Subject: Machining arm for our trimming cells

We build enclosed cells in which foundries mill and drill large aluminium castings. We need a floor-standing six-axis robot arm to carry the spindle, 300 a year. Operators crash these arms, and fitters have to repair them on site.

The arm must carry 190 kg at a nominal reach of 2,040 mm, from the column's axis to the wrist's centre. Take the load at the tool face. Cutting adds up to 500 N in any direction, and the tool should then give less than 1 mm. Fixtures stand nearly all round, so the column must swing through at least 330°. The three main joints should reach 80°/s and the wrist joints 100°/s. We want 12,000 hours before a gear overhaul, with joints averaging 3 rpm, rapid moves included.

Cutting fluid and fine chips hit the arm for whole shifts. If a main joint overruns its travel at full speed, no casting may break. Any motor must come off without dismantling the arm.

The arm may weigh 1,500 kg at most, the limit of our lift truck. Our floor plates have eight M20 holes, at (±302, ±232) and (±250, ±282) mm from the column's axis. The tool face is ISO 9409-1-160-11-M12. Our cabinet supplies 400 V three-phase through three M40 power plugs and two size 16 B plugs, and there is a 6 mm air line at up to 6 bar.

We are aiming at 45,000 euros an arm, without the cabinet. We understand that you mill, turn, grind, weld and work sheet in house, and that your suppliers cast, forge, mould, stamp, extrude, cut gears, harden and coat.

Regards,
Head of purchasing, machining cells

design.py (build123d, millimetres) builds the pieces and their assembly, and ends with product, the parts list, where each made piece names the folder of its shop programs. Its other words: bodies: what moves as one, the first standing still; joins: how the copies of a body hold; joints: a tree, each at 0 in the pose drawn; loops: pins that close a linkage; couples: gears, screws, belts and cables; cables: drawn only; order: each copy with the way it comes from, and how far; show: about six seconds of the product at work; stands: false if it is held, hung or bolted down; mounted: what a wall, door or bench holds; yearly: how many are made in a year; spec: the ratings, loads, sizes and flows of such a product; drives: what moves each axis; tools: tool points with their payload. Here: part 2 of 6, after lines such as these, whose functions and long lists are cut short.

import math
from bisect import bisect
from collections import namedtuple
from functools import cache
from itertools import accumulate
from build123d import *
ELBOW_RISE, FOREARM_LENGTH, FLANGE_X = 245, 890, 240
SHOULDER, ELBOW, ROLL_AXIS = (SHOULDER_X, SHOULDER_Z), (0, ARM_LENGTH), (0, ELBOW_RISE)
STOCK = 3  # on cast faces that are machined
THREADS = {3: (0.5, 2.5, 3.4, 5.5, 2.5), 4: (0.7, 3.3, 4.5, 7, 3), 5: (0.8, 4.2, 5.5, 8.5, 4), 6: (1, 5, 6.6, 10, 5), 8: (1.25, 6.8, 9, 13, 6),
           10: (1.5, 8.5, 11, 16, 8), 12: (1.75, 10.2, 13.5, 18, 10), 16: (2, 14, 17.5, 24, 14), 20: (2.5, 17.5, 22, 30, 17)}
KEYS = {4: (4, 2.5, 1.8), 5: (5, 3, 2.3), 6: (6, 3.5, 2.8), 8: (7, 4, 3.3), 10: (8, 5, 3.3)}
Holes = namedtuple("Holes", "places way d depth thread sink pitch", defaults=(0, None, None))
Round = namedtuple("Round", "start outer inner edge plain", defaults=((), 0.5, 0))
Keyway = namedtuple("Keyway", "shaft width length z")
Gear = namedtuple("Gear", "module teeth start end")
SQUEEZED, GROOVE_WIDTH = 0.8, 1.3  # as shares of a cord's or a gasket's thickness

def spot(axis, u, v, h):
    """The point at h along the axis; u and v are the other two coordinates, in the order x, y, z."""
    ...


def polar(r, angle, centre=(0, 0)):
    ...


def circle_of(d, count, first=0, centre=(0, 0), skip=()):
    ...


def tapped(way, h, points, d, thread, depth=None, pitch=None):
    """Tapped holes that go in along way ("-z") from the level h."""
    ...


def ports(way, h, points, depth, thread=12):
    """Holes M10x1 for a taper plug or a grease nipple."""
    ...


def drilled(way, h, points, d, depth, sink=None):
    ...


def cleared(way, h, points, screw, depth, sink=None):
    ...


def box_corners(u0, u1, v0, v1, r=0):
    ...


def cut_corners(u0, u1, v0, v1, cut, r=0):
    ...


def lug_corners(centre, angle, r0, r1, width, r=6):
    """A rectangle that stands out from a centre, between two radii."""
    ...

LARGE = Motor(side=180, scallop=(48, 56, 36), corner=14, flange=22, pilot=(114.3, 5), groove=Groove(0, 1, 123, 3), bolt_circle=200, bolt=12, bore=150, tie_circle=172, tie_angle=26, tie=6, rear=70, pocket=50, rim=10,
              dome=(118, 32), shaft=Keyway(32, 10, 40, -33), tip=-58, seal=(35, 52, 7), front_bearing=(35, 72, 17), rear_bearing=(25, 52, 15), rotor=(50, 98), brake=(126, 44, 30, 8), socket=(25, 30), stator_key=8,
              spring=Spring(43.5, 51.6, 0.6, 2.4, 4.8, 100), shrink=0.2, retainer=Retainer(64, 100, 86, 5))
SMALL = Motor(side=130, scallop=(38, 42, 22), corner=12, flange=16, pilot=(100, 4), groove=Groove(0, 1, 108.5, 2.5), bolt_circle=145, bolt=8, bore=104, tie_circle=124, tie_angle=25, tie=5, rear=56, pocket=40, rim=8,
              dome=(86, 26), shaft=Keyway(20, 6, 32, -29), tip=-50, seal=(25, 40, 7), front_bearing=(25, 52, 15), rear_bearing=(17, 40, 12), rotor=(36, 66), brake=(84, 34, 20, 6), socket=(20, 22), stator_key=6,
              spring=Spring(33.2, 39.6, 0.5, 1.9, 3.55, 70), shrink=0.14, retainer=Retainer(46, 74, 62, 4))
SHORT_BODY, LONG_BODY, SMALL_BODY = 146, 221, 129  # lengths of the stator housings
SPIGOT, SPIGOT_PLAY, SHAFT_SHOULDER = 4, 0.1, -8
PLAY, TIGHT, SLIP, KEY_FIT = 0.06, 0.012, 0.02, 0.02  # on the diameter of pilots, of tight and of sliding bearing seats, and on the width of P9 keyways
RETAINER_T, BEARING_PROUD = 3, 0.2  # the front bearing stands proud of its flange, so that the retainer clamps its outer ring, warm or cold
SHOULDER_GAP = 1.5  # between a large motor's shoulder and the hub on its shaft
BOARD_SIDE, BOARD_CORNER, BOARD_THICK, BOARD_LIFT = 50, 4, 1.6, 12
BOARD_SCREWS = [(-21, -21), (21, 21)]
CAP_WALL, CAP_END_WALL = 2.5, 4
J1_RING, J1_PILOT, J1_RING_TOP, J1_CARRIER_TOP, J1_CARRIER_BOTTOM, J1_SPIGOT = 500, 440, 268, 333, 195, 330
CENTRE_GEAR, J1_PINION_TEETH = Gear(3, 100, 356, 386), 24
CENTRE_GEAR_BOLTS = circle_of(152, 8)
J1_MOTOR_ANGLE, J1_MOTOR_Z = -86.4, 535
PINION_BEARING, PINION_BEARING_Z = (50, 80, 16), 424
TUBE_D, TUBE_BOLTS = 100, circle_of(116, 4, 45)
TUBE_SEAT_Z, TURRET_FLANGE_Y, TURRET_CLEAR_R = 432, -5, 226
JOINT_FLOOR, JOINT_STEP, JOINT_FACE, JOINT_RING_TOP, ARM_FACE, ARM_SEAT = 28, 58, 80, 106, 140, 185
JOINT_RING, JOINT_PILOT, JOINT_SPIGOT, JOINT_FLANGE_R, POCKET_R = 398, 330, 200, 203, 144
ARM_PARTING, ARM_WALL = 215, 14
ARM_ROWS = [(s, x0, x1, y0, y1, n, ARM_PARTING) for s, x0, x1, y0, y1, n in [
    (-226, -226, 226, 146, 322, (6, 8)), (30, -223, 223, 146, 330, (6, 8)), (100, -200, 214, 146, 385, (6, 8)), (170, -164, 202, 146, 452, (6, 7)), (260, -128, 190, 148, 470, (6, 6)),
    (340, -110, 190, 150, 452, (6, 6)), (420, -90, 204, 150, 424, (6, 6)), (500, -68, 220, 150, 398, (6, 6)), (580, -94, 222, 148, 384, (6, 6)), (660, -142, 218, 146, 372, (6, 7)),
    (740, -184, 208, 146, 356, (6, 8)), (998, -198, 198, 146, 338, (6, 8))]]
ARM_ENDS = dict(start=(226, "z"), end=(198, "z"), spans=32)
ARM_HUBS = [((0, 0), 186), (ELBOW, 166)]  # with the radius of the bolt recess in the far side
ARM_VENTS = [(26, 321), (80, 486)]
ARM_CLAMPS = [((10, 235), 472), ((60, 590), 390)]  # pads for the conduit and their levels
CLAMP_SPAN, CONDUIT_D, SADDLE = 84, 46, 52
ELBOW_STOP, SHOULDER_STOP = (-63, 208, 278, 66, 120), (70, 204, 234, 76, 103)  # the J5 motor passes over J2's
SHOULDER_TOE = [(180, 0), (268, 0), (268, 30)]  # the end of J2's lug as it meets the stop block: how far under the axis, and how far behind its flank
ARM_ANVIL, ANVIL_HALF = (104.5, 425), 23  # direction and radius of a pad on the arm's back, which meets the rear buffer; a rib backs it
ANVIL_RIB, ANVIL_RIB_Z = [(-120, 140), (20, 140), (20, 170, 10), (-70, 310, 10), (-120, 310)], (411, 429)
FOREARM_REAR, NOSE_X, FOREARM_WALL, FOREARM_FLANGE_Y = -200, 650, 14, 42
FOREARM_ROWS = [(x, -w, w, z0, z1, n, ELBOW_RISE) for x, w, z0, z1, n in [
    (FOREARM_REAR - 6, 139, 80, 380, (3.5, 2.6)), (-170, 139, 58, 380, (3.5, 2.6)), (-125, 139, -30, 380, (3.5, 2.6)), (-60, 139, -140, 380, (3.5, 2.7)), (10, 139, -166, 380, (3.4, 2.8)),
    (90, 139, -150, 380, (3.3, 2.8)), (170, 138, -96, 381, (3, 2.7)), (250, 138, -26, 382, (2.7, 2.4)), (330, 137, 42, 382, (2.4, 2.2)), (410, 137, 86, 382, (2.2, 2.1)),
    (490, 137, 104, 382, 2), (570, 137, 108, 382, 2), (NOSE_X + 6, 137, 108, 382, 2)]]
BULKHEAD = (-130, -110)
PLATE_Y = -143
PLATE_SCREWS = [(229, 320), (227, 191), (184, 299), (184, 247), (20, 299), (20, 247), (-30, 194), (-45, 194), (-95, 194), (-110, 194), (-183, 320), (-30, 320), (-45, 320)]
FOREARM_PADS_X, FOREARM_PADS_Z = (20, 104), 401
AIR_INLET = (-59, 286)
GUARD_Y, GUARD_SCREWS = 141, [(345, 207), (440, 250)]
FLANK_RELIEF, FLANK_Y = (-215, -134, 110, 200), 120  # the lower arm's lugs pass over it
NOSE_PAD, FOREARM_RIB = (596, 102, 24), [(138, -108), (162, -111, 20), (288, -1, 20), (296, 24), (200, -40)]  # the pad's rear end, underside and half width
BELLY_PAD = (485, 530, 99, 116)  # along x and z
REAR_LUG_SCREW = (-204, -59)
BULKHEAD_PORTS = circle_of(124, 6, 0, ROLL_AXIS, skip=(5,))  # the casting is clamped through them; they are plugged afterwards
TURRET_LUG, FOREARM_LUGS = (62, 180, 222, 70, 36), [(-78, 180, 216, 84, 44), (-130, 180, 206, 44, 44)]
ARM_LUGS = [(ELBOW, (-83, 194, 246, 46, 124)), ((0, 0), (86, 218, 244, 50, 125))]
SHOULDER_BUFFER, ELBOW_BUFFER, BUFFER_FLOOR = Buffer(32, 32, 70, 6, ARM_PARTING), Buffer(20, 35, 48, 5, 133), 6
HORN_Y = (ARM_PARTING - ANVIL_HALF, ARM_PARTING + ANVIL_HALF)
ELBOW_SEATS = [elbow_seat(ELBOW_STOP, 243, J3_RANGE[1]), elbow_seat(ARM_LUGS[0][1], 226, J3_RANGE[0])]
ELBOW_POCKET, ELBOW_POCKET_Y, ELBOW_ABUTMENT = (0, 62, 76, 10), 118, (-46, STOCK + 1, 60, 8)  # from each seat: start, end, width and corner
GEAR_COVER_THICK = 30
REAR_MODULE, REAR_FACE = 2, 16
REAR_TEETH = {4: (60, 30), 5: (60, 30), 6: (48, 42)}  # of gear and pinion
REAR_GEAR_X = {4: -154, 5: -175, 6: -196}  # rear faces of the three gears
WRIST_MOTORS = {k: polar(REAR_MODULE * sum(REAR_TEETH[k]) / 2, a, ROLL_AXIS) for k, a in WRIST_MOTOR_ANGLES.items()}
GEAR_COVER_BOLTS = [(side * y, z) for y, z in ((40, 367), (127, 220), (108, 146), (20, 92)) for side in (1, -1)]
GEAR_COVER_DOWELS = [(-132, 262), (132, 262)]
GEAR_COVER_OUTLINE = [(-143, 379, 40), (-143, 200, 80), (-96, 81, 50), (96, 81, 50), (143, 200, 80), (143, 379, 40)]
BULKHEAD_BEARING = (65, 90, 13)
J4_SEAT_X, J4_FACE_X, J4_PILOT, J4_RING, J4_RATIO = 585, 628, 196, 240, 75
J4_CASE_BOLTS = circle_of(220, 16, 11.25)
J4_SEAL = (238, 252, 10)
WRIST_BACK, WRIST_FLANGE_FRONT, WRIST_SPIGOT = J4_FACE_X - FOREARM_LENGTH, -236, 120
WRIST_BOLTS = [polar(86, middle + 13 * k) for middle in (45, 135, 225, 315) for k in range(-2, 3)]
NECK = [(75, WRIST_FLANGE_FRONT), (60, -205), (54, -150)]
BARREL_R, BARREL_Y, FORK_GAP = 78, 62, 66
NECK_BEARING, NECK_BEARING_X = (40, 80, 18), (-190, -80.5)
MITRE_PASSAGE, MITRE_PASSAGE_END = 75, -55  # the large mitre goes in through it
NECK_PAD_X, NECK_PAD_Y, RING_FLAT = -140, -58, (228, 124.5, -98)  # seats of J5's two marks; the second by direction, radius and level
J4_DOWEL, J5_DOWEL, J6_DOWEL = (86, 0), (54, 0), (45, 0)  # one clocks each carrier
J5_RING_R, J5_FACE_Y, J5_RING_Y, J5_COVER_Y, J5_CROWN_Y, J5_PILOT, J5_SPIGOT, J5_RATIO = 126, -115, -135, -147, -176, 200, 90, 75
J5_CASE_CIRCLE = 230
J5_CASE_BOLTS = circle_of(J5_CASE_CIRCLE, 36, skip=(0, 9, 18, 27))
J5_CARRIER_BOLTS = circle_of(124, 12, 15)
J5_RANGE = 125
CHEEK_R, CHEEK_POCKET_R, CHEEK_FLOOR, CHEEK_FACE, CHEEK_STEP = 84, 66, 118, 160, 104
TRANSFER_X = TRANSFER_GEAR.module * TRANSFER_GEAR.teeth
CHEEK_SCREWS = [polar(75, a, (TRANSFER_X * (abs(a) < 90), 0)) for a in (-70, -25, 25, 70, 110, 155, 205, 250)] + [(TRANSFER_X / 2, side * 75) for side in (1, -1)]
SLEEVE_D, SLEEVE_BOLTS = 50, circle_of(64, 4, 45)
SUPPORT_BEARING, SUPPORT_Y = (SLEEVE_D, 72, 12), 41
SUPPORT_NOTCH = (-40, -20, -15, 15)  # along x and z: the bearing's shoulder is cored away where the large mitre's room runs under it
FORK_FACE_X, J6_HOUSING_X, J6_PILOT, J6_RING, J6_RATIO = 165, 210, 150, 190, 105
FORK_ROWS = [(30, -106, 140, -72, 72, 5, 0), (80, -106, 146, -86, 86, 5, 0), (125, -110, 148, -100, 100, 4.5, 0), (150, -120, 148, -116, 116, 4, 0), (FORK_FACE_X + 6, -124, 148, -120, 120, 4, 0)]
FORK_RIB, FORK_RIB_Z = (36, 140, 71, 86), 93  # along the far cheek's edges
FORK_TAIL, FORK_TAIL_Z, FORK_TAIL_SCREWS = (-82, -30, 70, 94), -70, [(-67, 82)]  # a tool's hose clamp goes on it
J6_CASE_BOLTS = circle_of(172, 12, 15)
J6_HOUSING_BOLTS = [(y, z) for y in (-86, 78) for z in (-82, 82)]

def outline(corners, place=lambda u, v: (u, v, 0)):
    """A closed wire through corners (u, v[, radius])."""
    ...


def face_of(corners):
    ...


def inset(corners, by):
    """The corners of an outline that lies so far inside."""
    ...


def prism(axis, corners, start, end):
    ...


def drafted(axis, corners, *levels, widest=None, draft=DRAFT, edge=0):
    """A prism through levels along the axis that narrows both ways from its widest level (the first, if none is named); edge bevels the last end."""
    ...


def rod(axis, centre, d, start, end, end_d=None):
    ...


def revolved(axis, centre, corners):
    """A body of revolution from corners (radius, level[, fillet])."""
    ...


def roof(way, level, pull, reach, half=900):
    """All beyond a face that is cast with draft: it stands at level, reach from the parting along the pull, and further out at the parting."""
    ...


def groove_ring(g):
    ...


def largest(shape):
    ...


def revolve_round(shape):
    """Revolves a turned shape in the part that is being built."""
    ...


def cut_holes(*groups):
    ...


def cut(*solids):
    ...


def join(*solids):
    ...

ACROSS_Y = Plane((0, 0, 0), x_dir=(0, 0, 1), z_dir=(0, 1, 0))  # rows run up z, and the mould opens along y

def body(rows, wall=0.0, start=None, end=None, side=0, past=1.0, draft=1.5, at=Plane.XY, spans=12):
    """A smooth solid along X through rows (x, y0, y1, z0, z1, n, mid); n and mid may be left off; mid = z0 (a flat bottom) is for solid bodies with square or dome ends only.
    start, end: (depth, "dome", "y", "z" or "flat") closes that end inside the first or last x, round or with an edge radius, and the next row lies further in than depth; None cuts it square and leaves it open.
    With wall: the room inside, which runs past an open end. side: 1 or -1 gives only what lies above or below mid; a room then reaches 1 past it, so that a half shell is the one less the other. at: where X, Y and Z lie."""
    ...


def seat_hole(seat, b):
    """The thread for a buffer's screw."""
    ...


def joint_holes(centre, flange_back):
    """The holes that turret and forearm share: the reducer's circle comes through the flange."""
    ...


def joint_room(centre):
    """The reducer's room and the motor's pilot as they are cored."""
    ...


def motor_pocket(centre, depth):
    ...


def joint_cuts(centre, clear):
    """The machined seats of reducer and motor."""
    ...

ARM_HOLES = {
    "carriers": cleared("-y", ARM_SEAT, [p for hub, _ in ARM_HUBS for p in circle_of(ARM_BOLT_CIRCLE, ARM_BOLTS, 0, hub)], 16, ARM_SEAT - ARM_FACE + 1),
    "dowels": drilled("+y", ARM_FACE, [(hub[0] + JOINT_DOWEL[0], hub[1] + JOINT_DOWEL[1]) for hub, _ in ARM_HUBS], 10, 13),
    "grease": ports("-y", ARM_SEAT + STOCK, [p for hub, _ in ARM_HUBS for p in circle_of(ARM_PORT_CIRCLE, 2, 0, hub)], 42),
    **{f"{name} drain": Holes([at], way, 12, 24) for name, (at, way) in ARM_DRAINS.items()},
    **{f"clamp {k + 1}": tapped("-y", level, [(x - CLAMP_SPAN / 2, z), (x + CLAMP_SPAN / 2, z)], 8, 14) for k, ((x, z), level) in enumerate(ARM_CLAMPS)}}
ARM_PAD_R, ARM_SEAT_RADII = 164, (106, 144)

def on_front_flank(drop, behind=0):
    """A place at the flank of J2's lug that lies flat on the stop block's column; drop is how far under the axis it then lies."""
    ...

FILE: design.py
@cache
def arm_blank():
    angle, r0, r1, width, face = ELBOW_STOP
    anvil = [(*polar(ARM_ANVIL[1] + out, ARM_ANVIL[0] - back), 5) for out, back in ((-45, 0), (26, 0), (60, 7), (-45, 3))]
    with BuildPart() as blank:
        add(body(ARM_ROWS, at=ACROSS_Y, **ARM_ENDS))
        join(*(rod("y", hub, 2 * ARM_PAD_R + 6, ARM_SEAT, ARM_FACE - STOCK, 2 * ARM_PAD_R) for hub, _ in ARM_HUBS),
             drafted("y", lug_corners(ELBOW, angle, r0, r1, width, 8), ARM_SEAT, face, edge=4),
             *(drafted("y", lug_corners(hub, *lug[:4], 4), ARM_SEAT, lug[4], edge=2) for hub, lug in ARM_LUGS),
             drafted("y", [*((*on_front_flank(*at), 4) for at in SHOULDER_TOE), *lug_corners((0, 0), *SHOULDER_STOP[:4], 4)[2:]], ARM_SEAT, SHOULDER_STOP[4], edge=2),
             drafted("y", anvil, HORN_Y[0], ARM_PARTING, HORN_Y[1], widest=ARM_PARTING),
             *(drafted("y", box_corners(x - 62, x + 62, z - 20, z + 20, 12), level - 40, level + STOCK, draft=3) for (x, z), level in ARM_CLAMPS))
        for hub, r in ARM_HUBS:
            cut(revolved("y", hub, [(0, ARM_SEAT + STOCK), (r - 6, ARM_SEAT + STOCK, 8), (r + 4, 500), (0, 500)]),
                revolved("y", hub, [(0, ARM_FACE + 12), (JOINT_SPIGOT / 2 - STOCK - 1, ARM_FACE + 12, 4), (JOINT_SPIGOT / 2 - STOCK, ARM_FACE - 6), (0, ARM_FACE - 6)]))
    return blank.part


@cache
def arm_room():
    with BuildPart() as room:
        add(body(ARM_ROWS, ARM_WALL, at=ACROSS_Y, **ARM_ENDS))
        cut(*(rod("y", hub, 2 * (r + ARM_WALL + 2), 100, 500) for hub, r in ARM_HUBS), prism("y", [(-300, -300), (300, -300), (300, 110), (0, 110), (0, 150), (-300, 150)], 100, 500), prism("y", box_corners(-300, 300, 700, 1100), 100, 500),
            *(rod("y", (x + side * CLAMP_SPAN / 2, z), 20, level - 28, level, 28) for (x, z), level in ARM_CLAMPS for side in (1, -1)))
        # The wall is thickened behind each stop lug, as far as its hub
        cut(prism("z", ANVIL_RIB, *ANVIL_RIB_Z), prism("y", lug_corners((0, 0), 59, 180, 305, 76, 16), 100, ARM_SEAT), prism("y", lug_corners(ELBOW, -71, 160, 285, 150, 16), 100, ARM_SEAT - 10))
        join(*(rod("y", vent, 46, 135, 250) for vent in ARM_VENTS), *(rod("y", vent, 70, 300, 480) for vent in ARM_VENTS))
    return largest(room.part)


@cache
def make_lower_arm():
    r = JOINT_SPIGOT / 2
    with BuildPart() as arm:
        add(arm_blank())
        cut(arm_room(), *(prism("y", box_corners(x - 66, x + 66, z - 24, z + 24, 4), level, level + 5) for (x, z), level in ARM_CLAMPS))
        for hub, _ in ARM_HUBS:
            cut(revolved("y", hub, [(0, ARM_FACE - 5), (ARM_PAD_R + 3, ARM_FACE - 5), (ARM_PAD_R + 3, ARM_FACE), (r + 1, ARM_FACE), (r, ARM_FACE + 1), (r, ARM_FACE + 8), (0, ARM_FACE + 8)]),
                revolved("y", hub, box_corners(*ARM_SEAT_RADII, ARM_SEAT, ARM_SEAT + 5)))
        cut_holes(*ARM_HOLES.values())
    return arm.part


FOREARM_HOLES = {
    **joint_holes((0, 0), FOREARM_FLANGE_Y),
    "J4 reducer": tapped("-x", J4_SEAT_X, [(y, z + ELBOW_RISE) for y, z in J4_CASE_BOLTS], 10, 22),
    "gear cover": tapped("+x", FOREARM_REAR, GEAR_COVER_BOLTS, 8, 16),
    "dowels": drilled("+x", FOREARM_REAR, GEAR_COVER_DOWELS, 6, 11),
    "bulkhead": ports("+x", BULKHEAD[0], BULKHEAD_PORTS, BULKHEAD[1] - BULKHEAD[0] + 1),
    "plate": tapped("+y", PLATE_Y, PLATE_SCREWS, 6, 10),
    "air": tapped("+y", PLATE_Y, [AIR_INLET], 16, 12, 28, pitch=1.5),
    "near guard": tapped("+y", -GUARD_Y, GUARD_SCREWS[:1], 8, 12),
    "far guard": tapped("-y", GUARD_Y, GUARD_SCREWS, 8, 12),
    **{f"{end} buffer": seat_hole(seat, ELBOW_BUFFER) for end, seat in zip(("front", "rear"), ELBOW_SEATS)},
    "lug": tapped("+y", FOREARM_FLANGE_Y, [REAR_LUG_SCREW], 12, 22)}
FOREARM_CLAMP, FOREARM_CLAMP_Y = (60, 300), 141
FOREARM_HOLES["clamp"] = tapped("-y", FOREARM_CLAMP_Y, [(FOREARM_CLAMP[0], FOREARM_CLAMP[1] + s * CLAMP_SPAN / 2) for s in (1, -1)], 8, 13)
JOINT_CLEAR_R = 208


@cache
def forearm_blank():
    top = JOINT_FACE + STOCK
    with BuildPart() as blank:
        add(body(FOREARM_ROWS, draft=0))
        cut(roof("-x", FOREARM_REAR - STOCK, "y", 140), roof("+x", NOSE_X + STOCK, "y", 140))
        join(revolved("y", (0, 0), [(0, top), (JOINT_FLANGE_R - 4, top), (JOINT_FLANGE_R - 3, FOREARM_FLANGE_Y, 4), (170, FOREARM_FLANGE_Y, 4), (163, -24, 8), (0, -24)]),
             drafted("y", [(-150, 20, 0), (-248, -6, 10), (-276, -42, 10), (-266, -84, 10), (-212, -104, 10), (-140, -90, 0)], FOREARM_FLANGE_Y, top),
             *(drafted("y", lug_corners((0, 0), *lug[:4]), lug[4], top) for lug in FOREARM_LUGS),
             drafted("y", [(254, 342, 8), (-198, 342, 8), (-198, 150, 8), (254, 150, 8)], -70, -112, draft=1),
             Solid.make_loft([outline(box_corners(-197, 253, 151, 341, 8), lambda u, v: (u, -112, v)), outline(box_corners(-196, 243, 176, 335, 6), lambda u, v: (u, PLATE_Y - STOCK, v))], ruled=True),
             *(drafted("y", box_corners(x - 24, x + 24, 340, FOREARM_PADS_Z, 8), -92, 0, 92, widest=0) for x in FOREARM_PADS_X),
             rod("y", GUARD_SCREWS[0], 40, -110, -GUARD_Y - STOCK, 28), *(rod("y", p, 40, 110, GUARD_Y + STOCK, 28) for p in GUARD_SCREWS),
             *(drafted("y", lug_corners(*seat, *ELBOW_ABUTMENT), 100, ELBOW_BUFFER.y + ELBOW_BUFFER.across / 2) for seat in ELBOW_SEATS), drafted("y", FOREARM_RIB, -10, 0, 22, widest=0, draft=5),
             drafted("y", box_corners(NOSE_PAD[0], NOSE_X + STOCK + 1, NOSE_PAD[1], 124, 4), -NOSE_PAD[2], 0, NOSE_PAD[2], widest=0), drafted("y", box_corners(*BELLY_PAD, 4), -14, 0, 14, widest=0),
             drafted("y", box_corners(FOREARM_CLAMP[0] - 22, FOREARM_CLAMP[0] + 22, FOREARM_CLAMP[1] - 60, FOREARM_CLAMP[1] + 60, 10), 90, FOREARM_CLAMP_Y + STOCK))
        cut(motor_pocket((0, 0), 200), rod("y", (0, 0), 2 * JOINT_CLEAR_R + 4, top, 200, 2 * JOINT_CLEAR_R + 14), drafted("y", box_corners(*FLANK_RELIEF, 8), 150, FLANK_Y, draft=5))
        cut(prism("z", [(-100, -24), (-54, -24), (-38, -41), (0, -55), (50, -66), (90, -82), (125, -110), (-100, -110)], -200, -70))  # blunts the pocket's lip
    return blank.part


@cache
def forearm_room():
    wall = FOREARM_WALL
    with BuildPart() as room:
        add(body(FOREARM_ROWS, wall, draft=0))
        cut(prism("x", box_corners(-200, 200, -200, 500), *BULKHEAD), prism("x", box_corners(-200, 200, -200, 500), J4_SEAT_X - 36, 700),
            revolved("y", (0, 0), [(0, -200), (POCKET_R + wall + 6, -200), (POCKET_R + wall + 2, 12), (JOINT_FLANGE_R - 6, 24), (JOINT_FLANGE_R - 4, JOINT_FACE - wall), (JOINT_CLEAR_R + wall + 4, JOINT_FACE - wall), (JOINT_CLEAR_R + wall + 8, 200), (0, 200)]),
            prism("y", box_corners(-300, 150, -300, 70), -200, 200), *(prism("y", lug_corners(*seat, -2 * wall, ELBOW_POCKET[1], ELBOW_POCKET[2] + 2 * wall, 20), ELBOW_POCKET_Y - wall, 150) for seat in ELBOW_SEATS),
            prism("y", inset(box_corners(*FLANK_RELIEF, 16), -wall), FLANK_Y - wall, 150),
            *(rod("x", p, 26, FOREARM_REAR - 10, FOREARM_REAR + 28) for p in GEAR_COVER_BOLTS))
        join(rod("x", ROLL_AXIS, 78, BULKHEAD[0] - 5, BULKHEAD[1] + 5),
             revolved("x", ROLL_AXIS, [(0, 500), (J4_PILOT / 2 - STOCK, 500), (J4_PILOT / 2 - STOCK, J4_SEAT_X + STOCK), (J4_SEAL[1] / 2 - STOCK, J4_SEAT_X + STOCK, 4), (J4_SEAL[1] / 2 - STOCK, NOSE_X + 10), (0, NOSE_X + 10)]))
    return largest(room.part)


@cache
def make_forearm():
    pilot, ring, seal, bearing = J4_PILOT / 2, J4_RING / 2 + 1, J4_SEAL[1] / 2, (BULKHEAD_BEARING[1] + SLIP) / 2
    back, floor = BULKHEAD[0], BULKHEAD[0] + BULKHEAD_BEARING[2] + 2
    with BuildPart() as forearm:
        add(forearm_blank())
        cut(forearm_room(), joint_room((0, 0)), *joint_cuts((0, 0), JOINT_CLEAR_R),
            prism("y", [(-320, 25), (-170, 25), (160, -170), (160, -260), (-320, -260)], JOINT_FACE, JOINT_FACE + 6),
            prism("x", box_corners(-160, 160, 60, 400), FOREARM_REAR - 10, FOREARM_REAR),
            revolved("x", ROLL_AXIS, [(0, J4_SEAT_X - 40), (pilot, J4_SEAT_X - 40), (pilot, J4_SEAT_X - 1), (pilot + 1, J4_SEAT_X), (ring, J4_SEAT_X), (ring, NOSE_X - J4_SEAL[2]), (seal, NOSE_X - J4_SEAL[2]),
                                      (seal, NOSE_X - 1), (seal + 1, NOSE_X), (150, NOSE_X), (150, NOSE_X + 10), (0, NOSE_X + 10)]),
            revolved("x", ROLL_AXIS, [(0, back - 1), (bearing + 2, back - 1), (bearing, back + 1), (bearing, floor), (0, floor)]),
            prism("y", box_corners(-210, 260, 165, 345), PLATE_Y - 5, PLATE_Y), rod("y", GUARD_SCREWS[0], 40, -GUARD_Y - 5, -GUARD_Y),
            *(rod("y", p, 40, GUARD_Y, GUARD_Y + 5) for p in GUARD_SCREWS), *(prism("y", lug_corners(*seat, *ELBOW_POCKET), ELBOW_POCKET_Y, 150) for seat in ELBOW_SEATS),
            prism("y", box_corners(FOREARM_CLAMP[0] - 26, FOREARM_CLAMP[0] + 26, FOREARM_CLAMP[1] - 64, FOREARM_CLAMP[1] + 64), FOREARM_CLAMP_Y, FOREARM_CLAMP_Y + 5))
        cut_holes(*FOREARM_HOLES.values())
    return forearm.part


WRIST_HOLES = {
    "flange": cleared("+x", WRIST_BACK, WRIST_BOLTS, 10, WRIST_FLANGE_FRONT - WRIST_BACK + 1),
    "carrier": tapped("+y", -BARREL_Y, J5_CARRIER_BOLTS, 10, 16, 19),
    "J4 dowel": drilled("+x", WRIST_BACK, [J4_DOWEL], 6, 11),
    "J5 dowel": drilled("+y", -BARREL_Y, [J5_DOWEL], 6, 11),
    "grease": ports("-z", BARREL_R, [(0, 0)], 42)}
CIRCLIP_GROOVE = (83.5, NECK_BEARING_X[0] - 2.65, NECK_BEARING_X[0])  # DIN 472, 80 x 2.5


def neck_line(stock):
    (r0, x0), (r1, x1), (r2, x2) = NECK
    return [(r0 + stock, x0 + stock), (r1 + stock, x1, 60), (r2 + stock, x2, 60)]


@cache
def wrist_blank():
    r, back = J4_SEAL[0] / 2 + STOCK, WRIST_BACK - STOCK - 3
    with BuildPart() as blank:
        add(revolved("x", (0, 0), [(0, back), (r, back), (r, WRIST_FLANGE_FRONT + 1.5), (NECK[0][0], WRIST_FLANGE_FRONT + 8), *neck_line(0)[1:], (NECK[2][0], -40), (0, -40)]))
        join(rod("y", (0, 0), 2 * BARREL_R, -BARREL_Y - 6, BARREL_Y + 6), drafted("z", box_corners(NECK_PAD_X - 12, NECK_PAD_X + 12, NECK_PAD_Y - STOCK, -44, 3), -19, 0, 19, widest=0))
        cut(roof("-x", WRIST_BACK - STOCK, "z", r), roof("+y", BARREL_Y + STOCK, "z", BARREL_R) & rod("y", (0, 0), 170, 0, 100), roof("-y", -BARREL_Y - STOCK, "z", BARREL_R) & rod("y", (0, 0), 170, -100, 0))
    return blank.part


@cache
def wrist_room():
    with BuildPart() as room:
        add(revolved("x", (0, 0), [(0, WRIST_BACK - 10), (52, WRIST_BACK - 10), (52, -240, 6), (43, -215, 6), (43, -200, 3), (37, -196), (37, -72), (34, -66), (34, -60), (41, MITRE_PASSAGE_END - 1), (41, -20), (0, -20)]))
        join(revolved("y", (0, 0), [(0, -BARREL_Y - 10), (40, -BARREL_Y - 10), (40, 30, 6), (31, 38), (31, BARREL_Y + 10), (0, BARREL_Y + 10)]),
             prism("y", box_corners(*SUPPORT_NOTCH, 2), 0, SUPPORT_Y + 1))
    return room.part


@cache
def make_wrist_body():
    r, seat, (groove, g0, g1) = J4_SEAL[0] / 2, (NECK_BEARING[1] + SLIP) / 2, CIRCLIP_GROOVE
    pilot, spigot, support, front = WRIST_SPIGOT / 2, J5_SPIGOT / 2, (SUPPORT_BEARING[1] - TIGHT) / 2, NECK_BEARING_X[1] + NECK_BEARING[2]
    with BuildPart() as wrist:
        add(wrist_blank())
        cut(wrist_room(),
            revolved("x", (0, 0), [(0, WRIST_BACK - 10), (r + 9, WRIST_BACK - 10), (r + 9, WRIST_FLANGE_FRONT + 8), (NECK[0][0] + 1, WRIST_FLANGE_FRONT + 8), (NECK[0][0] + 1, WRIST_FLANGE_FRONT), (r, WRIST_FLANGE_FRONT),
                                   (r, WRIST_BACK + 1), (r - 1, WRIST_BACK), (pilot + 1, WRIST_BACK), (pilot, WRIST_BACK + 1), (pilot, WRIST_BACK + 6), (seat, WRIST_BACK + 6),
                                   (seat, g0), (groove / 2, g0), (groove / 2, g1), (seat, g1), (seat, front), (MITRE_PASSAGE / 2, front), (MITRE_PASSAGE / 2, MITRE_PASSAGE_END), (0, MITRE_PASSAGE_END)]),
            prism("y", box_corners(NECK_PAD_X - 16, NECK_PAD_X + 16, -24, 24), NECK_PAD_Y - 5, NECK_PAD_Y),
            revolved("y", (0, 0), [(0, -BARREL_Y - 9), (85, -BARREL_Y - 9), (85, -BARREL_Y), (spigot + 1, -BARREL_Y), (spigot, 1 - BARREL_Y), (spigot, 5 - BARREL_Y), (0, 5 - BARREL_Y)]),
            revolved("y", (0, 0), [(0, BARREL_Y + 9), (85, BARREL_Y + 9), (85, BARREL_Y), (support + 1, BARREL_Y), (support, BARREL_Y - 1), (support, SUPPORT_Y), (0, SUPPORT_Y)]))
        cut_holes(*WRIST_HOLES.values())
    return wrist.part


NECK_CLEARANCE, SWING = 57, 178 - J5_RANGE  # the fork's two slanted faces, which the neck passes, lie this far from J5's axis, at this angle
FORK_HOLES = {
    "J5 case": tapped("+y", J5_FACE_Y, J5_CASE_BOLTS, 8, 18),
    "clamping": drilled("+y", J5_FACE_Y, [polar(J5_CASE_CIRCLE / 2, a) for a in (60, 100, 170, 190, 260, 300)], THREADS[8][1], 1 - FORK_GAP - J5_FACE_Y),  # six of them go through
    "cheek cover": tapped("-y", CHEEK_FACE, CHEEK_SCREWS, 6, 12),
    "sleeves": tapped("-y", CHEEK_FLOOR, [(x + u, v) for x in (0, TRANSFER_X) for u, v in SLEEVE_BOLTS], 5, 10),
    "J6 case": tapped("-x", FORK_FACE_X, J6_CASE_BOLTS, 8, 17),
    "J6 housing": tapped("-x", FORK_FACE_X, J6_HOUSING_BOLTS, 8, 14)}
FORK_SIDE_HOLE, J6_PORT = tapped("+y", -112, [(136, 57)], 6, 17), (132, -45)
FORK_TAIL_HOLES = tapped("+z", FORK_TAIL_Z, FORK_TAIL_SCREWS, 8, 12)
# Grease goes in at one port of each pair and out at the other
FORK_PORTS = [*(ports(way, side * CHEEK_R, [(20, 136)], 20) for way, side in (("-z", 1), ("+z", -1))), ports("+y", -112, [J6_PORT], 82, 15),
              *(Holes([spot("y", *polar(118, side * SWING, polar(NECK_CLEARANCE, side * (SWING - 90))), 0)], spot("y", *polar(1, side * (SWING - 90)), 0), 10, 26, 12, pitch=1) for side in (1, -1))]


def cheek_corners(r):
    return box_corners(-r, TRANSFER_X + r, -r, r, r)


def ring_flat():
    """What is left off the J5 ring, for its zero mark."""
    angle, flat, _ = RING_FLAT
    return prism("y", lug_corners((0, 0), angle, flat, flat + 5, 60, 0), J5_FACE_Y - 20, 5 - FORK_GAP)


@cache
def fork_blank():
    with BuildPart() as blank:
        add(body(FORK_ROWS))
        cut(roof("+x", FORK_FACE_X + STOCK, "z", 120))
        join(rod("y", (0, 0), 2 * J5_RING_R, J5_FACE_Y - 6, -FORK_GAP + 4) - roof("-y", J5_FACE_Y - STOCK, "z", J5_RING_R),
             prism("y", cheek_corners(CHEEK_R), FORK_GAP - 4, CHEEK_FACE + 6) - roof("+y", CHEEK_FACE + STOCK, "z", CHEEK_R) - (roof("-y", CHEEK_STEP - STOCK, "z", CHEEK_R) & prism("x", box_corners(0, 200, -99, 99), FORK_FACE_X, 250)))
        join(*(drafted("z", box_corners(*FORK_RIB, 4), side * 60, side * FORK_RIB_Z, edge=2) for side in (1, -1)), drafted("z", box_corners(*FORK_TAIL, 5), 0, FORK_TAIL_Z, edge=2))
        cut(ring_flat())
    return blank.part

@cache
def fork_gap():
    """The room between the cheeks, in which the wrist body swings, with the J5 reducer's bore as it is cored."""
    swing = math.radians(SWING)
    edge = lambda z: (NECK_CLEARANCE + z * math.cos(swing)) / math.sin(swing)
    nose = (BARREL_R + 4) * math.sin(swing) - NECK_CLEARANCE
    with BuildPart() as gap:
        add(prism("y", [(-135, -135), (edge(135), -135), (edge(nose / math.cos(swing)), -nose / math.cos(swing), 20), (edge(nose / math.cos(swing)), nose / math.cos(swing), 20), (edge(135), 135), (-135, 135)], -FORK_GAP, FORK_GAP))
        join(rod("y", (0, 0), J5_PILOT - 2 * STOCK, J5_FACE_Y - 10, -FORK_GAP + 1))
    return gap.part


@cache
def fork_room():
    """The gear case in the far cheek, and the chamber behind the J6 reducer."""
    with BuildPart() as room:
        add(prism("y", cheek_corners(CHEEK_POCKET_R), CHEEK_FLOOR + STOCK, CHEEK_FACE + 10))
        join(rod("y", (0, 0), SLEEVE_D - 8, FORK_GAP - 1, CHEEK_FLOOR + 5), rod("y", (TRANSFER_X, 0), SLEEVE_D - 8, 0, CHEEK_FLOOR + 5), rod("y", J6_PORT, 18, -33, 0),
             revolved("x", (0, 0), [(0, 94), (23, 94, 6), (48, 128, 6), (J6_PILOT / 2 - STOCK, 148, 4), (J6_PILOT / 2 - STOCK, FORK_FACE_X + 10), (0, FORK_FACE_X + 10)]))
    return room.part


@cache
def make_fork():
    pilot, sleeve, j6 = J5_PILOT / 2, SLEEVE_D / 2, J6_PILOT / 2
    with BuildPart() as fork:
        add(fork_blank())
        cut(fork_gap(), fork_room(),
            revolved("y", (0, 0), [(0, J5_FACE_Y - 9), (J5_RING_R + 4, J5_FACE_Y - 9), (J5_RING_R + 4, J5_FACE_Y), (pilot + 1, J5_FACE_Y), (pilot, J5_FACE_Y + 1), (pilot, 1 - FORK_GAP), (0, 1 - FORK_GAP)]),
            prism("y", cheek_corners(CHEEK_R + 5), CHEEK_FACE, CHEEK_FACE + 9),
            *(revolved("y", (x, 0), [(0, 10), (sleeve, 10), (sleeve, CHEEK_FLOOR - 1), (sleeve + 1, CHEEK_FLOOR), (42, CHEEK_FLOOR), (42, CHEEK_FLOOR + 5), (0, CHEEK_FLOOR + 5)]) for x in (0, TRANSFER_X)),
            prism("x", box_corners(-140, CHEEK_STEP, -130, 130), FORK_FACE_X, 220),
            revolved("x", (0, 0), [(0, FORK_FACE_X - 12), (j6, FORK_FACE_X - 12), (j6, FORK_FACE_X - 1), (j6 + 1, FORK_FACE_X), (0, FORK_FACE_X)]))
        cut_holes(*FORK_HOLES.values(), *FORK_PORTS, FORK_SIDE_HOLE, FORK_TAIL_HOLES)
    return fork.part


# ---- Gears and keyways


def flank(module, teeth, backlash, radii):
    """(radius, half angle) of an involute tooth, 20 degree pressure angle."""
    pitch, involute = module * teeth / 2, lambda a: math.tan(a) - a
    base = pitch * math.cos(math.radians(20))
    half = (math.pi * module / 2 - backlash) / 2 / pitch + involute(math.radians(20))
    return [(r, math.degrees(half - involute(math.acos(min(base / r, 1))))) for r in radii]


# A spur tooth is thinner by this share of its module: J1's mesh has 0.3 of play and takes 0.41 of growth and run-out, the others 0.2 and 0.27. A reducer divides that play by 40 to 105.
# The flanks run at 9 to 22 m/s, so after hardening a gear shop hones them to grade 6 from the ground bore; they are drawn as hobbed
BACKLASH = 0.05
MITRE_BACKLASH = 0.06  # off each tooth of the bought mitres, which come ground


def gear_face(gear):
    """A spur gear's outline, with a tooth on +x."""
    m, pitch, step = gear.module, gear.module * gear.teeth / 2, 360 / gear.teeth
    low, middle, tip = flank(m, gear.teeth, BACKLASH * m, (pitch - (1.1 if gear.teeth > 60 else 1) * m, pitch + 0.1 * m, pitch + m))
    edges = []
    for k in range(gear.teeth):
        at = lambda point, side, turn=0: polar(point[0], (k + turn) * step + side * point[1])
        edges += [Edge.make_three_point_arc(at(low, -1), at(middle, -1), at(tip, -1)), Edge.make_line(at(tip, -1), at(tip, 1)), Edge.make_three_point_arc(at(tip, 1), at(middle, 1), at(low, 1)),
                  Edge.make_three_point_arc(at(low, 1), polar(pitch - 1.25 * m, (k + 0.5) * step), at(low, -1, 1))]
    return Face(Wire(edges))


def tip_d(gear):
    return gear.module * (gear.teeth + 2)


def cut_teeth(gear):
    gaps = Face(Wire.make_circle(tip_d(gear) / 2 + 2)) - gear_face(gear)
    extrude(Pos(0, 0, gear.start - 0.6) * gaps.face(), gear.end - gear.start + 1.2, dir=(0, 0, 1), mode=Mode.SUBTRACT)


def cut_keyseat(*keyways):
    """Closed keyways in a shaft."""
    for k in keyways:
        extrude(Plane((k.shaft / 2 - KEYS[k.width][1], 0, k.z), x_dir=(0, 0, 1), z_dir=(1, 0, 0)) * slot_face(k.length, k.width - KEY_FIT), k.width, mode=Mode.SUBTRACT)


def slot_face(length, width):
    return face_of(box_corners(-length / 2, length / 2, -width / 2, width / 2, width / 2))


def keyway_top(bore, width):
    return bore / 2 + KEYS[width][2]


def cut_keyway(bore, width, start, end):
    """A keyway along a hub."""
    cut(prism("z", box_corners(0, keyway_top(bore, width), -width / 2, width / 2), start, end))


FLARE = (2.5, 4.5)  # at a slot's mouth, to each side and along it: it turns a key that comes in askew


def cut_drive_slot(width, mouth, end, flared=False):
    """A slot through the wall of a socket, from its mouth to a round end."""
    extrude(Plane((0, 0, mouth), x_dir=(0, 0, 1), z_dir=(1, 0, 0)) * slot_face(2 * abs(end - mouth), width), 40, mode=Mode.SUBTRACT)
    if flared:
        cut(prism("x", [(side * (width / 2 + out), mouth + along) for side, out, along in ((-1, FLARE[0], 0), (1, FLARE[0], 0), (1, 0, FLARE[1]), (-1, 0, FLARE[1]))], 0, 40))


# ---- Motors: the same pieces in two sizes


def motor_corners(m):
    """The square with hollowed corners that housing, brake housing and cap share."""
    flat, notch, r = m.scallop
    corner = [(m.side / 2, flat, 4), (notch, notch, r), (flat, m.side / 2, 4)]
    return [(*polar(math.hypot(u, v), math.degrees(math.atan2(v, u)) + 90 * k), fillet) for k in range(4) for u, v, fillet in corner]


def flange_corners(m):
    return cut_corners(-m.side / 2, m.side / 2, -m.side / 2, m.side / 2, m.corner / 2, 5)


def ties(m):
    """The front ties, and the cap's screws."""
    return circle_of(m.tie_circle, 4, m.tie_angle)


def dome_screws(m):
    return circle_of(m.dome[0] + 17, 4, 45)


def cap_screws(m):
    """Places with their threads."""
    return [*((p, m.tie) for p in ties(m)), *((p, 4) for p in dome_screws(m))]


def rear_ties(m):
    """They hold the brake housing by themselves, so that the cap comes off while the brake holds the arm."""
    return circle_of(m.tie_circle, 4, -m.tie_angle)


def flange_holes(m):
    return {"mounting": cleared("+z", 0, circle_of(m.bolt_circle, 4, 45), m.bolt, m.flange + 1), "ties": cleared("+z", 0, ties(m), m.tie, m.flange + 1, (THREADS[m.tie][3] + 1, m.flange - 8))}


def flange_top(m):
    return m.flange + SPIGOT - BEARING_PROUD


def retainer_holes(m):
    return tapped("-z", flange_top(m), circle_of(m.retainer.circle, 4), m.retainer.screw, 10)


def bearing_level(m):
    return m.flange + SPIGOT - m.front_bearing[2]


def motor_flange(m):
    with BuildPart() as flange:
        extrude(face_of(flange_corners(m)), m.flange)
        revolve_round(Round(-m.pilot[1], [(m.pilot[0] - PLAY, 1), (m.bore - SPIGOT_PLAY, flange_top(m))]))
        cut(rod("z", (0, 0), m.seal[1], -10, m.flange), rod("z", (0, 0), m.front_bearing[1] - TIGHT, bearing_level(m), m.flange + 10), groove_ring(m.groove))
        cut_holes(*flange_holes(m).values(), retainer_holes(m))
    return flange.part


def housing_holes(m, length):
    return {"front": tapped("+z", 0, ties(m), m.tie, 15), "rear": tapped("-z", length, rear_ties(m), m.tie, 15)}


def stator_housing(m, length):
    with BuildPart() as housing:
        extrude(face_of(motor_corners(m)), length)
        cut(revolved("z", (0, 0), [(0, 0), (m.bore / 2 + 0.5, 0), (m.bore / 2, 0.5), (m.bore / 2, length - 0.5), (m.bore / 2 + 0.5, length), (0, length)]))
        cut_keyway(m.bore, m.stator_key, 0, length)
        cut_holes(*housing_holes(m, length).values())
    return housing.part


def stator_keyway(m, length):
    """The key clocks the stator and backs up its shrink fit."""
    return Keyway(m.bore, m.stator_key, 40, length / 2)


MOTOR_EARTH = (0, 33)  # the earth screw, under the cap


def earth_passage(m):
    """The earth core comes up from the socket beside the brake."""
    return 7 - m.bore / 2, 0


def brake_screws(m):
    return circle_of(m.brake[0] - 14, 3)


def brake_housing_holes(m):
    return {"ties": cleared("-z", m.rear, rear_ties(m), m.tie, m.rear + 1, (THREADS[m.tie][3] + 1, m.tie + 1)), "cap": tapped("-z", m.rear, ties(m), m.tie, 12),
            "brake": tapped("+z", m.pocket, brake_screws(m), 5, 13, m.rear - m.pocket + 1), "board": tapped("-z", m.rear, BOARD_SCREWS, 3, 8), "dome": tapped("-z", m.rear, dome_screws(m), 4, 10),
            "earth": tapped("-z", m.rear, [MOTOR_EARTH], 6, 10, 12), "passage": drilled("-z", m.rear, [earth_passage(m)], 5, m.rear - m.pocket + 1),
            "socket": tapped("+x", -m.side / 2, [(0, m.socket[1])], m.socket[0], 14, 21, pitch=1.5)}


def brake_housing(m):
    _, seat, width = m.rear_bearing
    with BuildPart() as housing:
        extrude(face_of(motor_corners(m)), m.rear)
        revolve_round(Round(-SPIGOT, [(m.bore - SPIGOT_PLAY, 1)]))
        cut(rod("z", (0, 0), m.bore - 8, -10, m.pocket), rod("z", (0, 0), seat + SLIP, 0, m.pocket + width + m.spring.fitted), rod("z", (0, 0), seat - 8, 0, m.rear + 1))
        cut_holes(*brake_housing_holes(m).values())
    return housing.part


def cap_body(m, wall):
    """The cap's outside, or with a wall its inside: a rim, an eight-sided dome and the box for the plug."""
    a, top, low = m.dome[0] / 2 - wall, m.rim + m.dome[1] - wall, -1 if wall else 0
    box = box_corners(-m.side / 2 + 3 + CAP_END_WALL * bool(wall), -10, wall - m.side / 6, m.side / 6 - wall, 5 - wall)
    with BuildPart() as cap:
        add(drafted("z", inset(motor_corners(m), wall), low, m.rim - wall, widest=0))
        join(drafted("z", cut_corners(-a, a, -a, a, 0.586 * a, 8), 1, top, draft=9, edge=0 if wall else 3), drafted("z", box, 1, top - 2, draft=1))
        if wall:
            cut(*(rod("z", p, d + 4.5, -2, m.rim, d + 5) for p, d in cap_screws(m)))
    return cap.part


def signal_socket_at(m):
    """On the end of the plug's box, which leans by its draft."""
    return spot("y", *polar(m.rim + m.dome[1] / 2 - 3, 89, (3 - m.side / 2, 1)), 0)


def cap_holes(m):
    return {"socket": Holes([signal_socket_at(m)], spot("y", *polar(1, -1), 0), 16.5, CAP_END_WALL + 1)}


def cap_ties(m):
    return [rod("z", p, THREADS[d][2], 0, m.rim + 1, THREADS[d][2] + 0.3) for p, d in cap_screws(m)]


def encoder_cap(m):
    with BuildPart() as cap:
        add(cap_body(m, 0))
        cut(cap_body(m, CAP_WALL), *cap_ties(m))
        cut_holes(*cap_holes(m).values())
    return cap.part


# The magnet is magnetised across its diameter. An aluminium holder keeps it 10 from the steel shaft, which would short its poles; z = 0 is the shaft's end
MAGNET, SENSOR_GAP, SHAFT_RECESS, HOLDER_POCKET = (10, 2.5), 2.5, 3, (8, 8)
MAGNET_TOP = SHAFT_RECESS + BOARD_LIFT - SENSOR_GAP
MAGNET_HOLDER = Round(0.5 - HOLDER_POCKET[1], [(HOLDER_POCKET[0] - 0.05, 0), (14, MAGNET_TOP)], [(0, MAGNET_TOP - MAGNET[1]), (MAGNET[0] + 0.1, MAGNET_TOP)], 0.3)


@cache
def make_magnet_holder():
    with BuildPart() as holder:
        revolve_round(MAGNET_HOLDER)
    return holder.part


def shaft_round(m, length):
    inside, back = m.flange + SPIGOT, m.flange + length
    end = back + m.rear - SHAFT_RECESS
    return Round(m.tip, [(m.shaft.shaft - 0.02, SHAFT_SHOULDER), (m.front_bearing[0] + TIGHT, inside), (m.front_bearing[0] + 8, inside + 10), (m.rotor[0] + 8, inside + 20), (m.rotor[0] - 0.04, back - 20),
                         (m.brake[2] - 0.04, back + m.pocket), (m.rear_bearing[0] + TIGHT, end)])


def brake_keyway(m, length):
    return Keyway(m.brake[2], m.brake[3], 20, m.flange + length + m.pocket - 18)


def shaft_holes(m, length):
    return {"end": tapped("+z", m.tip, [(0, 0)], m.bolt, 2 * m.bolt)}


def motor_shaft(m, length):
    shape = shaft_round(m, length)
    with BuildPart() as shaft:
        revolve_round(shape)
        cut(rod("z", (0, 0), HOLDER_POCKET[0], shape.outer[-1][1] - HOLDER_POCKET[1], shape.outer[-1][1]))
        cut_holes(*shaft_holes(m, length).values())
        cut_keyseat(m.shaft, brake_keyway(m, length))
    return shaft.part


@cache
def make_large_flange():
    return motor_flange(LARGE)


@cache
def make_small_flange():
    return motor_flange(SMALL)


@cache
def make_short_housing():
    return stator_housing(LARGE, SHORT_BODY)


def make_long_housing():
    return stator_housing(LARGE, LONG_BODY)


@cache
def make_small_housing():
    return stator_housing(SMALL, SMALL_BODY)


@cache
def make_large_brake_housing():
    return brake_housing(LARGE)


@cache
def make_small_brake_housing():
    return brake_housing(SMALL)


@cache
def make_large_cap():
    return encoder_cap(LARGE)


@cache
def make_small_cap():
    return encoder_cap(SMALL)


@cache
def make_short_motor_shaft():
    return motor_shaft(LARGE, SHORT_BODY)


def make_long_motor_shaft():
    return motor_shaft(LARGE, LONG_BODY)


@cache
def make_small_motor_shaft():
    return motor_shaft(SMALL, SMALL_BODY)


@cache
def make_encoder_board():
    with BuildPart() as board:
        with BuildSketch():
            RectangleRounded(BOARD_SIDE, BOARD_SIDE, BOARD_CORNER)
            with Locations(*BOARD_SCREWS):
                Circle(1.6, mode=Mode.SUBTRACT)
        extrude(amount=BOARD_THICK)
    return board.part


# ---- J1 drive

TUBE_RINGS, TUBE_CORD = (202, 416), 3  # two O-rings keep the grease out of the tube's seats


def grooved(d, play, cord, *levels):
    """The steps of a round seat up to the end of its last O-ring groove."""
    return [step for z in levels for step in ((d - play, z), (d - 2 * SQUEEZED * cord, z + GROOVE_WIDTH * cord))]


CABLE_TUBE = Round(J1_CARRIER_BOTTOM - 5, [*grooved(TUBE_D, PLAY, TUBE_CORD, *TUBE_RINGS), (TUBE_D - PLAY, TUBE_SEAT_Z), (132, TUBE_SEAT_Z + 8)], [(85, TUBE_SEAT_Z + 8)], 1)
CABLE_TUBE_HOLES = cleared("-z", TUBE_SEAT_Z + 8, TUBE_BOLTS, 6, 9)
CENTRE_GEAR_ROUND = Round(CENTRE_GEAR.start, [(tip_d(CENTRE_GEAR), CENTRE_GEAR.end)], [(130, CENTRE_GEAR.end)])
CENTRE_GEAR_HOLES = cleared("-z", CENTRE_GEAR.end, CENTRE_GEAR_BOLTS, 8, CENTRE_GEAR.end - CENTRE_GEAR.start + 1, (14, 10))
J1_PINION = Gear(CENTRE_GEAR.module, J1_PINION_TEETH, CENTRE_GEAR.start - 2 - J1_MOTOR_Z, CENTRE_GEAR.end + 2 - J1_MOTOR_Z)
J1_PINION_SEAT, J1_PINION_SCREW_Z = PINION_BEARING_Z - J1_MOTOR_Z, -100
J1_PINION_CLIP_Z = J1_PINION_SEAT + PINION_BEARING[2]
# The screw draws the socket's floor against the shaft's tip: 60 kN on 610 mm2
J1_PINION_MOUTH = SHAFT_SHOULDER - SHOULDER_GAP
J1_PINION_ROUND = Round(J1_PINION.start, [(tip_d(J1_PINION), J1_PINION.end), (58, J1_PINION_SEAT), (PINION_BEARING[0] + TIGHT, J1_PINION_CLIP_Z), (47, J1_PINION_CLIP_Z + 2.15), (49.8, J1_PINION_MOUTH)],
                        [(20, J1_PINION_SCREW_Z), (13.5, LARGE.tip), (LARGE.shaft.shaft, J1_PINION_MOUTH)], plain=13.5)
J1_PINION_SLOT = (LARGE.shaft.width, J1_PINION_MOUTH, LARGE.tip + 2)


def make_cable_tube():
    with BuildPart() as tube:
        revolve_round(CABLE_TUBE)
        cut_holes(CABLE_TUBE_HOLES)
    return tube.part


def make_centre_gear():
    with BuildPart() as gear:
        revolve_round(CENTRE_GEAR_ROUND)
        cut_teeth(CENTRE_GEAR)
        cut_holes(CENTRE_GEAR_HOLES)
    return gear.part


def make_j1_pinion():
    with BuildPart() as pinion:
        revolve_round(J1_PINION_ROUND)
        cut_teeth(J1_PINION)
        cut_drive_slot(*J1_PINION_SLOT)
    return pinion.part


# ---- Wrist drive in the forearm. Along z lies the forearm's x

WRIST_MOTOR_X = FOREARM_REAR - GEAR_COVER_THICK
REAR_GEARS = {k: Gear(REAR_MODULE, REAR_TEETH[k][0], x, x + REAR_FACE) for k, x in REAR_GEAR_X.items()}
WRIST_PINIONS = {k: Gear(REAR_MODULE, REAR_TEETH[k][1], WRIST_MOTOR_X - g.end - 1, WRIST_MOTOR_X - g.start + 1) for k, g in REAR_GEARS.items()}
MIDDLE_BEARING, INNER_BEARING = (40, 62, 12), (25, 42, 9)
BULKHEAD_BEARING_X = BULKHEAD[0] + 2
GROUND, SHRINK = 0.1, 0.02  # the drive shafts' ends are ground this much under the stock; their gears are this much tighter
SWELL = 0.01  # the hubs of the J5 and J6 gears grow this much on their shafts, so their journals are ground this much smaller.
# Drive shafts: stock diameter, bore, rear end, front end, keyways
Quill = namedtuple("Quill", "d bore start end keyways")
QUILLS = {4: Quill(50, 38, -140, 579, (Keyway(50 - GROUND, 8, 20, -127), Keyway(50 - GROUND, 8, 32, 558))),
          5: Quill(30, 18, -164, FOREARM_LENGTH - 192, (Keyway(30 - GROUND, 6, 20, -152), Keyway(30 - GROUND, 6, 20, FOREARM_LENGTH - 204))),
          6: Quill(14, 0, -207, FOREARM_LENGTH - 164, (Keyway(14 - GROUND, 5, 20, -188), Keyway(14 - GROUND, 5, 18, FOREARM_LENGTH - 176)))}
QUILL_SEAT = 48
REAR_GEAR_ROUNDS = {
    4: Round(REAR_GEAR_X[4], [(tip_d(REAR_GEARS[4]), REAR_GEARS[4].end), (72, BULKHEAD_BEARING_X), (BULKHEAD_BEARING[0] + TIGHT, BULKHEAD_BEARING_X + BULKHEAD_BEARING[2])],
             [(MIDDLE_BEARING[1] + SLIP, REAR_GEAR_X[4] + MIDDLE_BEARING[2]), (QUILLS[4].d - GROUND - SHRINK, BULKHEAD_BEARING_X + BULKHEAD_BEARING[2])]),
    5: Round(REAR_GEAR_X[5], [(tip_d(REAR_GEARS[5]), REAR_GEARS[5].end), (46, REAR_GEAR_X[4]), (MIDDLE_BEARING[0] + TIGHT - SWELL, REAR_GEAR_X[4] + MIDDLE_BEARING[2])],
             [(INNER_BEARING[1] + SLIP, REAR_GEAR_X[5] + INNER_BEARING[2]), (34, REAR_GEAR_X[5] + INNER_BEARING[2] + 1.5), (QUILLS[5].d - GROUND - SHRINK, REAR_GEAR_X[4] + MIDDLE_BEARING[2])]),
    6: Round(FOREARM_REAR - INNER_BEARING[2], [(INNER_BEARING[0] + TIGHT - SWELL, FOREARM_REAR), (30, REAR_GEAR_X[6]), (tip_d(REAR_GEARS[6]), REAR_GEARS[6].end), (30, REAR_GEAR_X[5]),
                                               (INNER_BEARING[0] + TIGHT - SWELL, REAR_GEAR_X[5] + INNER_BEARING[2])],
             [(QUILLS[6].d - GROUND - SHRINK, REAR_GEAR_X[5] + INNER_BEARING[2])])}
# The hardened J6 shaft runs in two sealed, greased needle bearings, pressed into ground seats so deep in each end of the J5 tube.
# They leave it a span of 646, which would whirl at 4100 rpm on loose ends and does at over 7000 as it is held; it turns 3500
GUIDE_BEARING, GUIDE_DEPTH, GUIDE_LEAD_IN = (QUILLS[6].d, 20, 16), 116, 0.2
GUIDE_BEARING_X = (QUILLS[5].start + GUIDE_DEPTH - GUIDE_BEARING[2], QUILLS[5].end - GUIDE_DEPTH)
# The three gears and their four bearings stand in one row between the bulkhead's shoulder and the cover's. The shim is picked to leave the row 0.05 of end play
GEAR_SHIM = (35, 41.8, 2)
GEAR_SHIM_X = FOREARM_REAR - INNER_BEARING[2] - GEAR_SHIM[2]
PINION_WASHER_Z = SMALL.tip - 1  # the screw draws each pinion against its motor's shoulder: 26 kN on 106 mm2
WRIST_PINION_ROUNDS = {k: Round(g.start, [(tip_d(g), g.end), (38, SHAFT_SHOULDER)], [(28, PINION_WASHER_Z)] * (g.start < PINION_WASHER_Z) + [(SMALL.shaft.shaft, SHAFT_SHOULDER)]) for k, g in WRIST_PINIONS.items()}
GEAR_COVER_HOLES = {
    "bolts": cleared("+x", WRIST_MOTOR_X, GEAR_COVER_BOLTS, 8, GEAR_COVER_THICK + 1, (14, 9)),
    "motors": tapped("+x", WRIST_MOTOR_X, [p for centre in WRIST_MOTORS.values() for p in circle_of(SMALL.bolt_circle, 4, 45, centre)], SMALL.bolt, 17),
    "grease": ports("+x", WRIST_MOTOR_X, [(-90, 190), (90, 190)], GEAR_COVER_THICK + 1),
    "dowels": drilled("-x", FOREARM_REAR, GEAR_COVER_DOWELS, 6, 11),
    "side": tapped("+y", GEAR_COVER_OUTLINE[0][0], [(-220, 268)], 6, 9)}


def guide_seats(q):
    """The bore of the J5 tube: from each end a wider way leads to a bearing's seat."""
    (_, d, width), (first, second) = GUIDE_BEARING, GUIDE_BEARING_X
    return [(d + GUIDE_LEAD_IN, first), (d - TIGHT, first + width), (q.bore, second), (d - TIGHT, second + width), (d + GUIDE_LEAD_IN, q.end)]


def quill_round(q):
    seat, inside = q.d - GROUND, guide_seats(q) if q == QUILLS[5] else [(q.bore, q.end)]
    return Round(q.start, [(seat - 0.7, q.start + 1, seat), (seat, q.start + QUILL_SEAT), (q.d, q.end - QUILL_SEAT), (seat, q.end - 1), (seat, q.end, seat - 0.7)], inside, 0)


def drive_shaft(axis):
    with BuildPart() as shaft:
        revolve_round(quill_round(QUILLS[axis]))
        cut_keyseat(*QUILLS[axis].keyways)
    return shaft.part


def rear_gear(axis):
    shape = REAR_GEAR_ROUNDS[axis]
    with BuildPart() as gear:
        revolve_round(shape)
        cut_teeth(REAR_GEARS[axis])
        cut_keyway(shape.inner[-1][0], QUILLS[axis].keyways[0].width, shape.start, shape.outer[-1][1])
    return gear.part


def wrist_pinion(axis):
    with BuildPart() as pinion:
        revolve_round(WRIST_PINION_ROUNDS[axis])
        cut_teeth(WRIST_PINIONS[axis])
        cut_keyway(SMALL.shaft.shaft, SMALL.shaft.width, WRIST_PINIONS[axis].start, SHAFT_SHOULDER)
    return pinion.part


def make_j4_drive_shaft():
    return drive_shaft(4)


def make_j5_drive_shaft():
    return drive_shaft(5)


def make_j6_drive_shaft():
    return drive_shaft(6)


def make_j4_gear():
    return rear_gear(4)


def make_j5_gear():
    return rear_gear(5)


def make_j6_gear():
    return rear_gear(6)


def make_j4_pinion():
    return wrist_pinion(4)


def make_j5_pinion():
    return wrist_pinion(5)


def make_j6_pinion():
    return wrist_pinion(6)


def make_gear_cover():
    with BuildPart() as cover:
        add(prism("x", GEAR_COVER_OUTLINE, WRIST_MOTOR_X, FOREARM_REAR))
        cut(*(rod("x", centre, SMALL.pilot[0], WRIST_MOTOR_X, FOREARM_REAR) for centre in WRIST_MOTORS.values()),
            rod("x", ROLL_AXIS, INNER_BEARING[1] + SLIP, GEAR_SHIM_X, FOREARM_REAR), rod("x", ROLL_AXIS, INNER_BEARING[1] + SLIP, FOREARM_REAR - 0.5, FOREARM_REAR, INNER_BEARING[1] + SLIP + 1))
        cut_holes(*GEAR_COVER_HOLES.values())
    return cover.part


# ---- Inside the wrist. Levels are taken from the point where a mitre pair's axes meet

Mitre = namedtuple("Mitre", "module teeth face front back hub bore key")
LARGE_MITRE, SMALL_MITRE = Mitre(2.5, 28, 15, 38, 62, 54, 35, 10), Mitre(2.5, 18, 9, 14, 32, 28, 12, 4)
SHIM = 0.5  # behind each mitre; its thickness is picked at assembly to set the backlash
# J6's rated torque is 9.5 N m on the small mitres, or 490 N on their teeth: the needle bearing, which runs on the hardened shaft, has 7.6 kN and the sleeves' bearings 7.7 kN
QUILL_BEARING, NOSE_BEARING, SLEEVE_BEARING = (15, 28, 7), (15, 21, 12), (15, 35, 11)
QUILL_BEARING_X, NOSE_BEARING_X = -150, -50.5  # the quill bearing's seals close the wrist's grease room between the two mitre shafts
J5_SOCKET_X, J6_SOCKET_X = -216, -186
# The circlip, DIN 472 28 x 1.2, lies behind the J6 mitre shaft's end, where lugs and pliers have the whole bore. A spacer brings it the bearing's thrust
QUILL_CLIP_X = J6_SOCKET_X - 1.5
QUILL_GROOVE = (29.4, QUILL_CLIP_X - 1.3, QUILL_CLIP_X)
QUILL_SPACER = Round(QUILL_CLIP_X, [(QUILL_BEARING[1] - PLAY, QUILL_BEARING_X)], [(24, QUILL_BEARING_X)], 0.2)
J6_CLIP_X = QUILL_BEARING_X + QUILL_BEARING[2]


def socket_steps(q, mouth, lead_in):
    """The bore that takes a drive shaft's end, behind a cone that is so much wider at the mouth."""
    bore = q.d - GROUND + 0.04
    return [(bore + lead_in, mouth + lead_in, bore), (bore, q.end - FOREARM_LENGTH + 1)]


J5_MITRE_SHAFT = Round(J5_SOCKET_X, [(NECK_BEARING[0] + TIGHT, NECK_BEARING_X[0] + NECK_BEARING[2]), (48, NECK_BEARING_X[1]), (NECK_BEARING[0] + TIGHT, -LARGE_MITRE.back - SHIM), (LARGE_MITRE.bore + SHRINK, -LARGE_MITRE.front)],
                       [*socket_steps(QUILLS[5], J5_SOCKET_X, 4), (QUILL_BEARING[1] + SLIP, QUILL_GROOVE[1]), (QUILL_GROOVE[0], QUILL_GROOVE[2]), (QUILL_BEARING[1] + SLIP, J6_CLIP_X), (23, J6_CLIP_X + 4),
                        (19, NOSE_BEARING_X - 0.5), (NOSE_BEARING[1] - TIGHT, -LARGE_MITRE.front)], plain=19)
J5_MITRE_KEYWAY, J5_SOCKET_SLOT = Keyway(LARGE_MITRE.bore, LARGE_MITRE.key, 16, -53), (6, J5_SOCKET_X, -193)
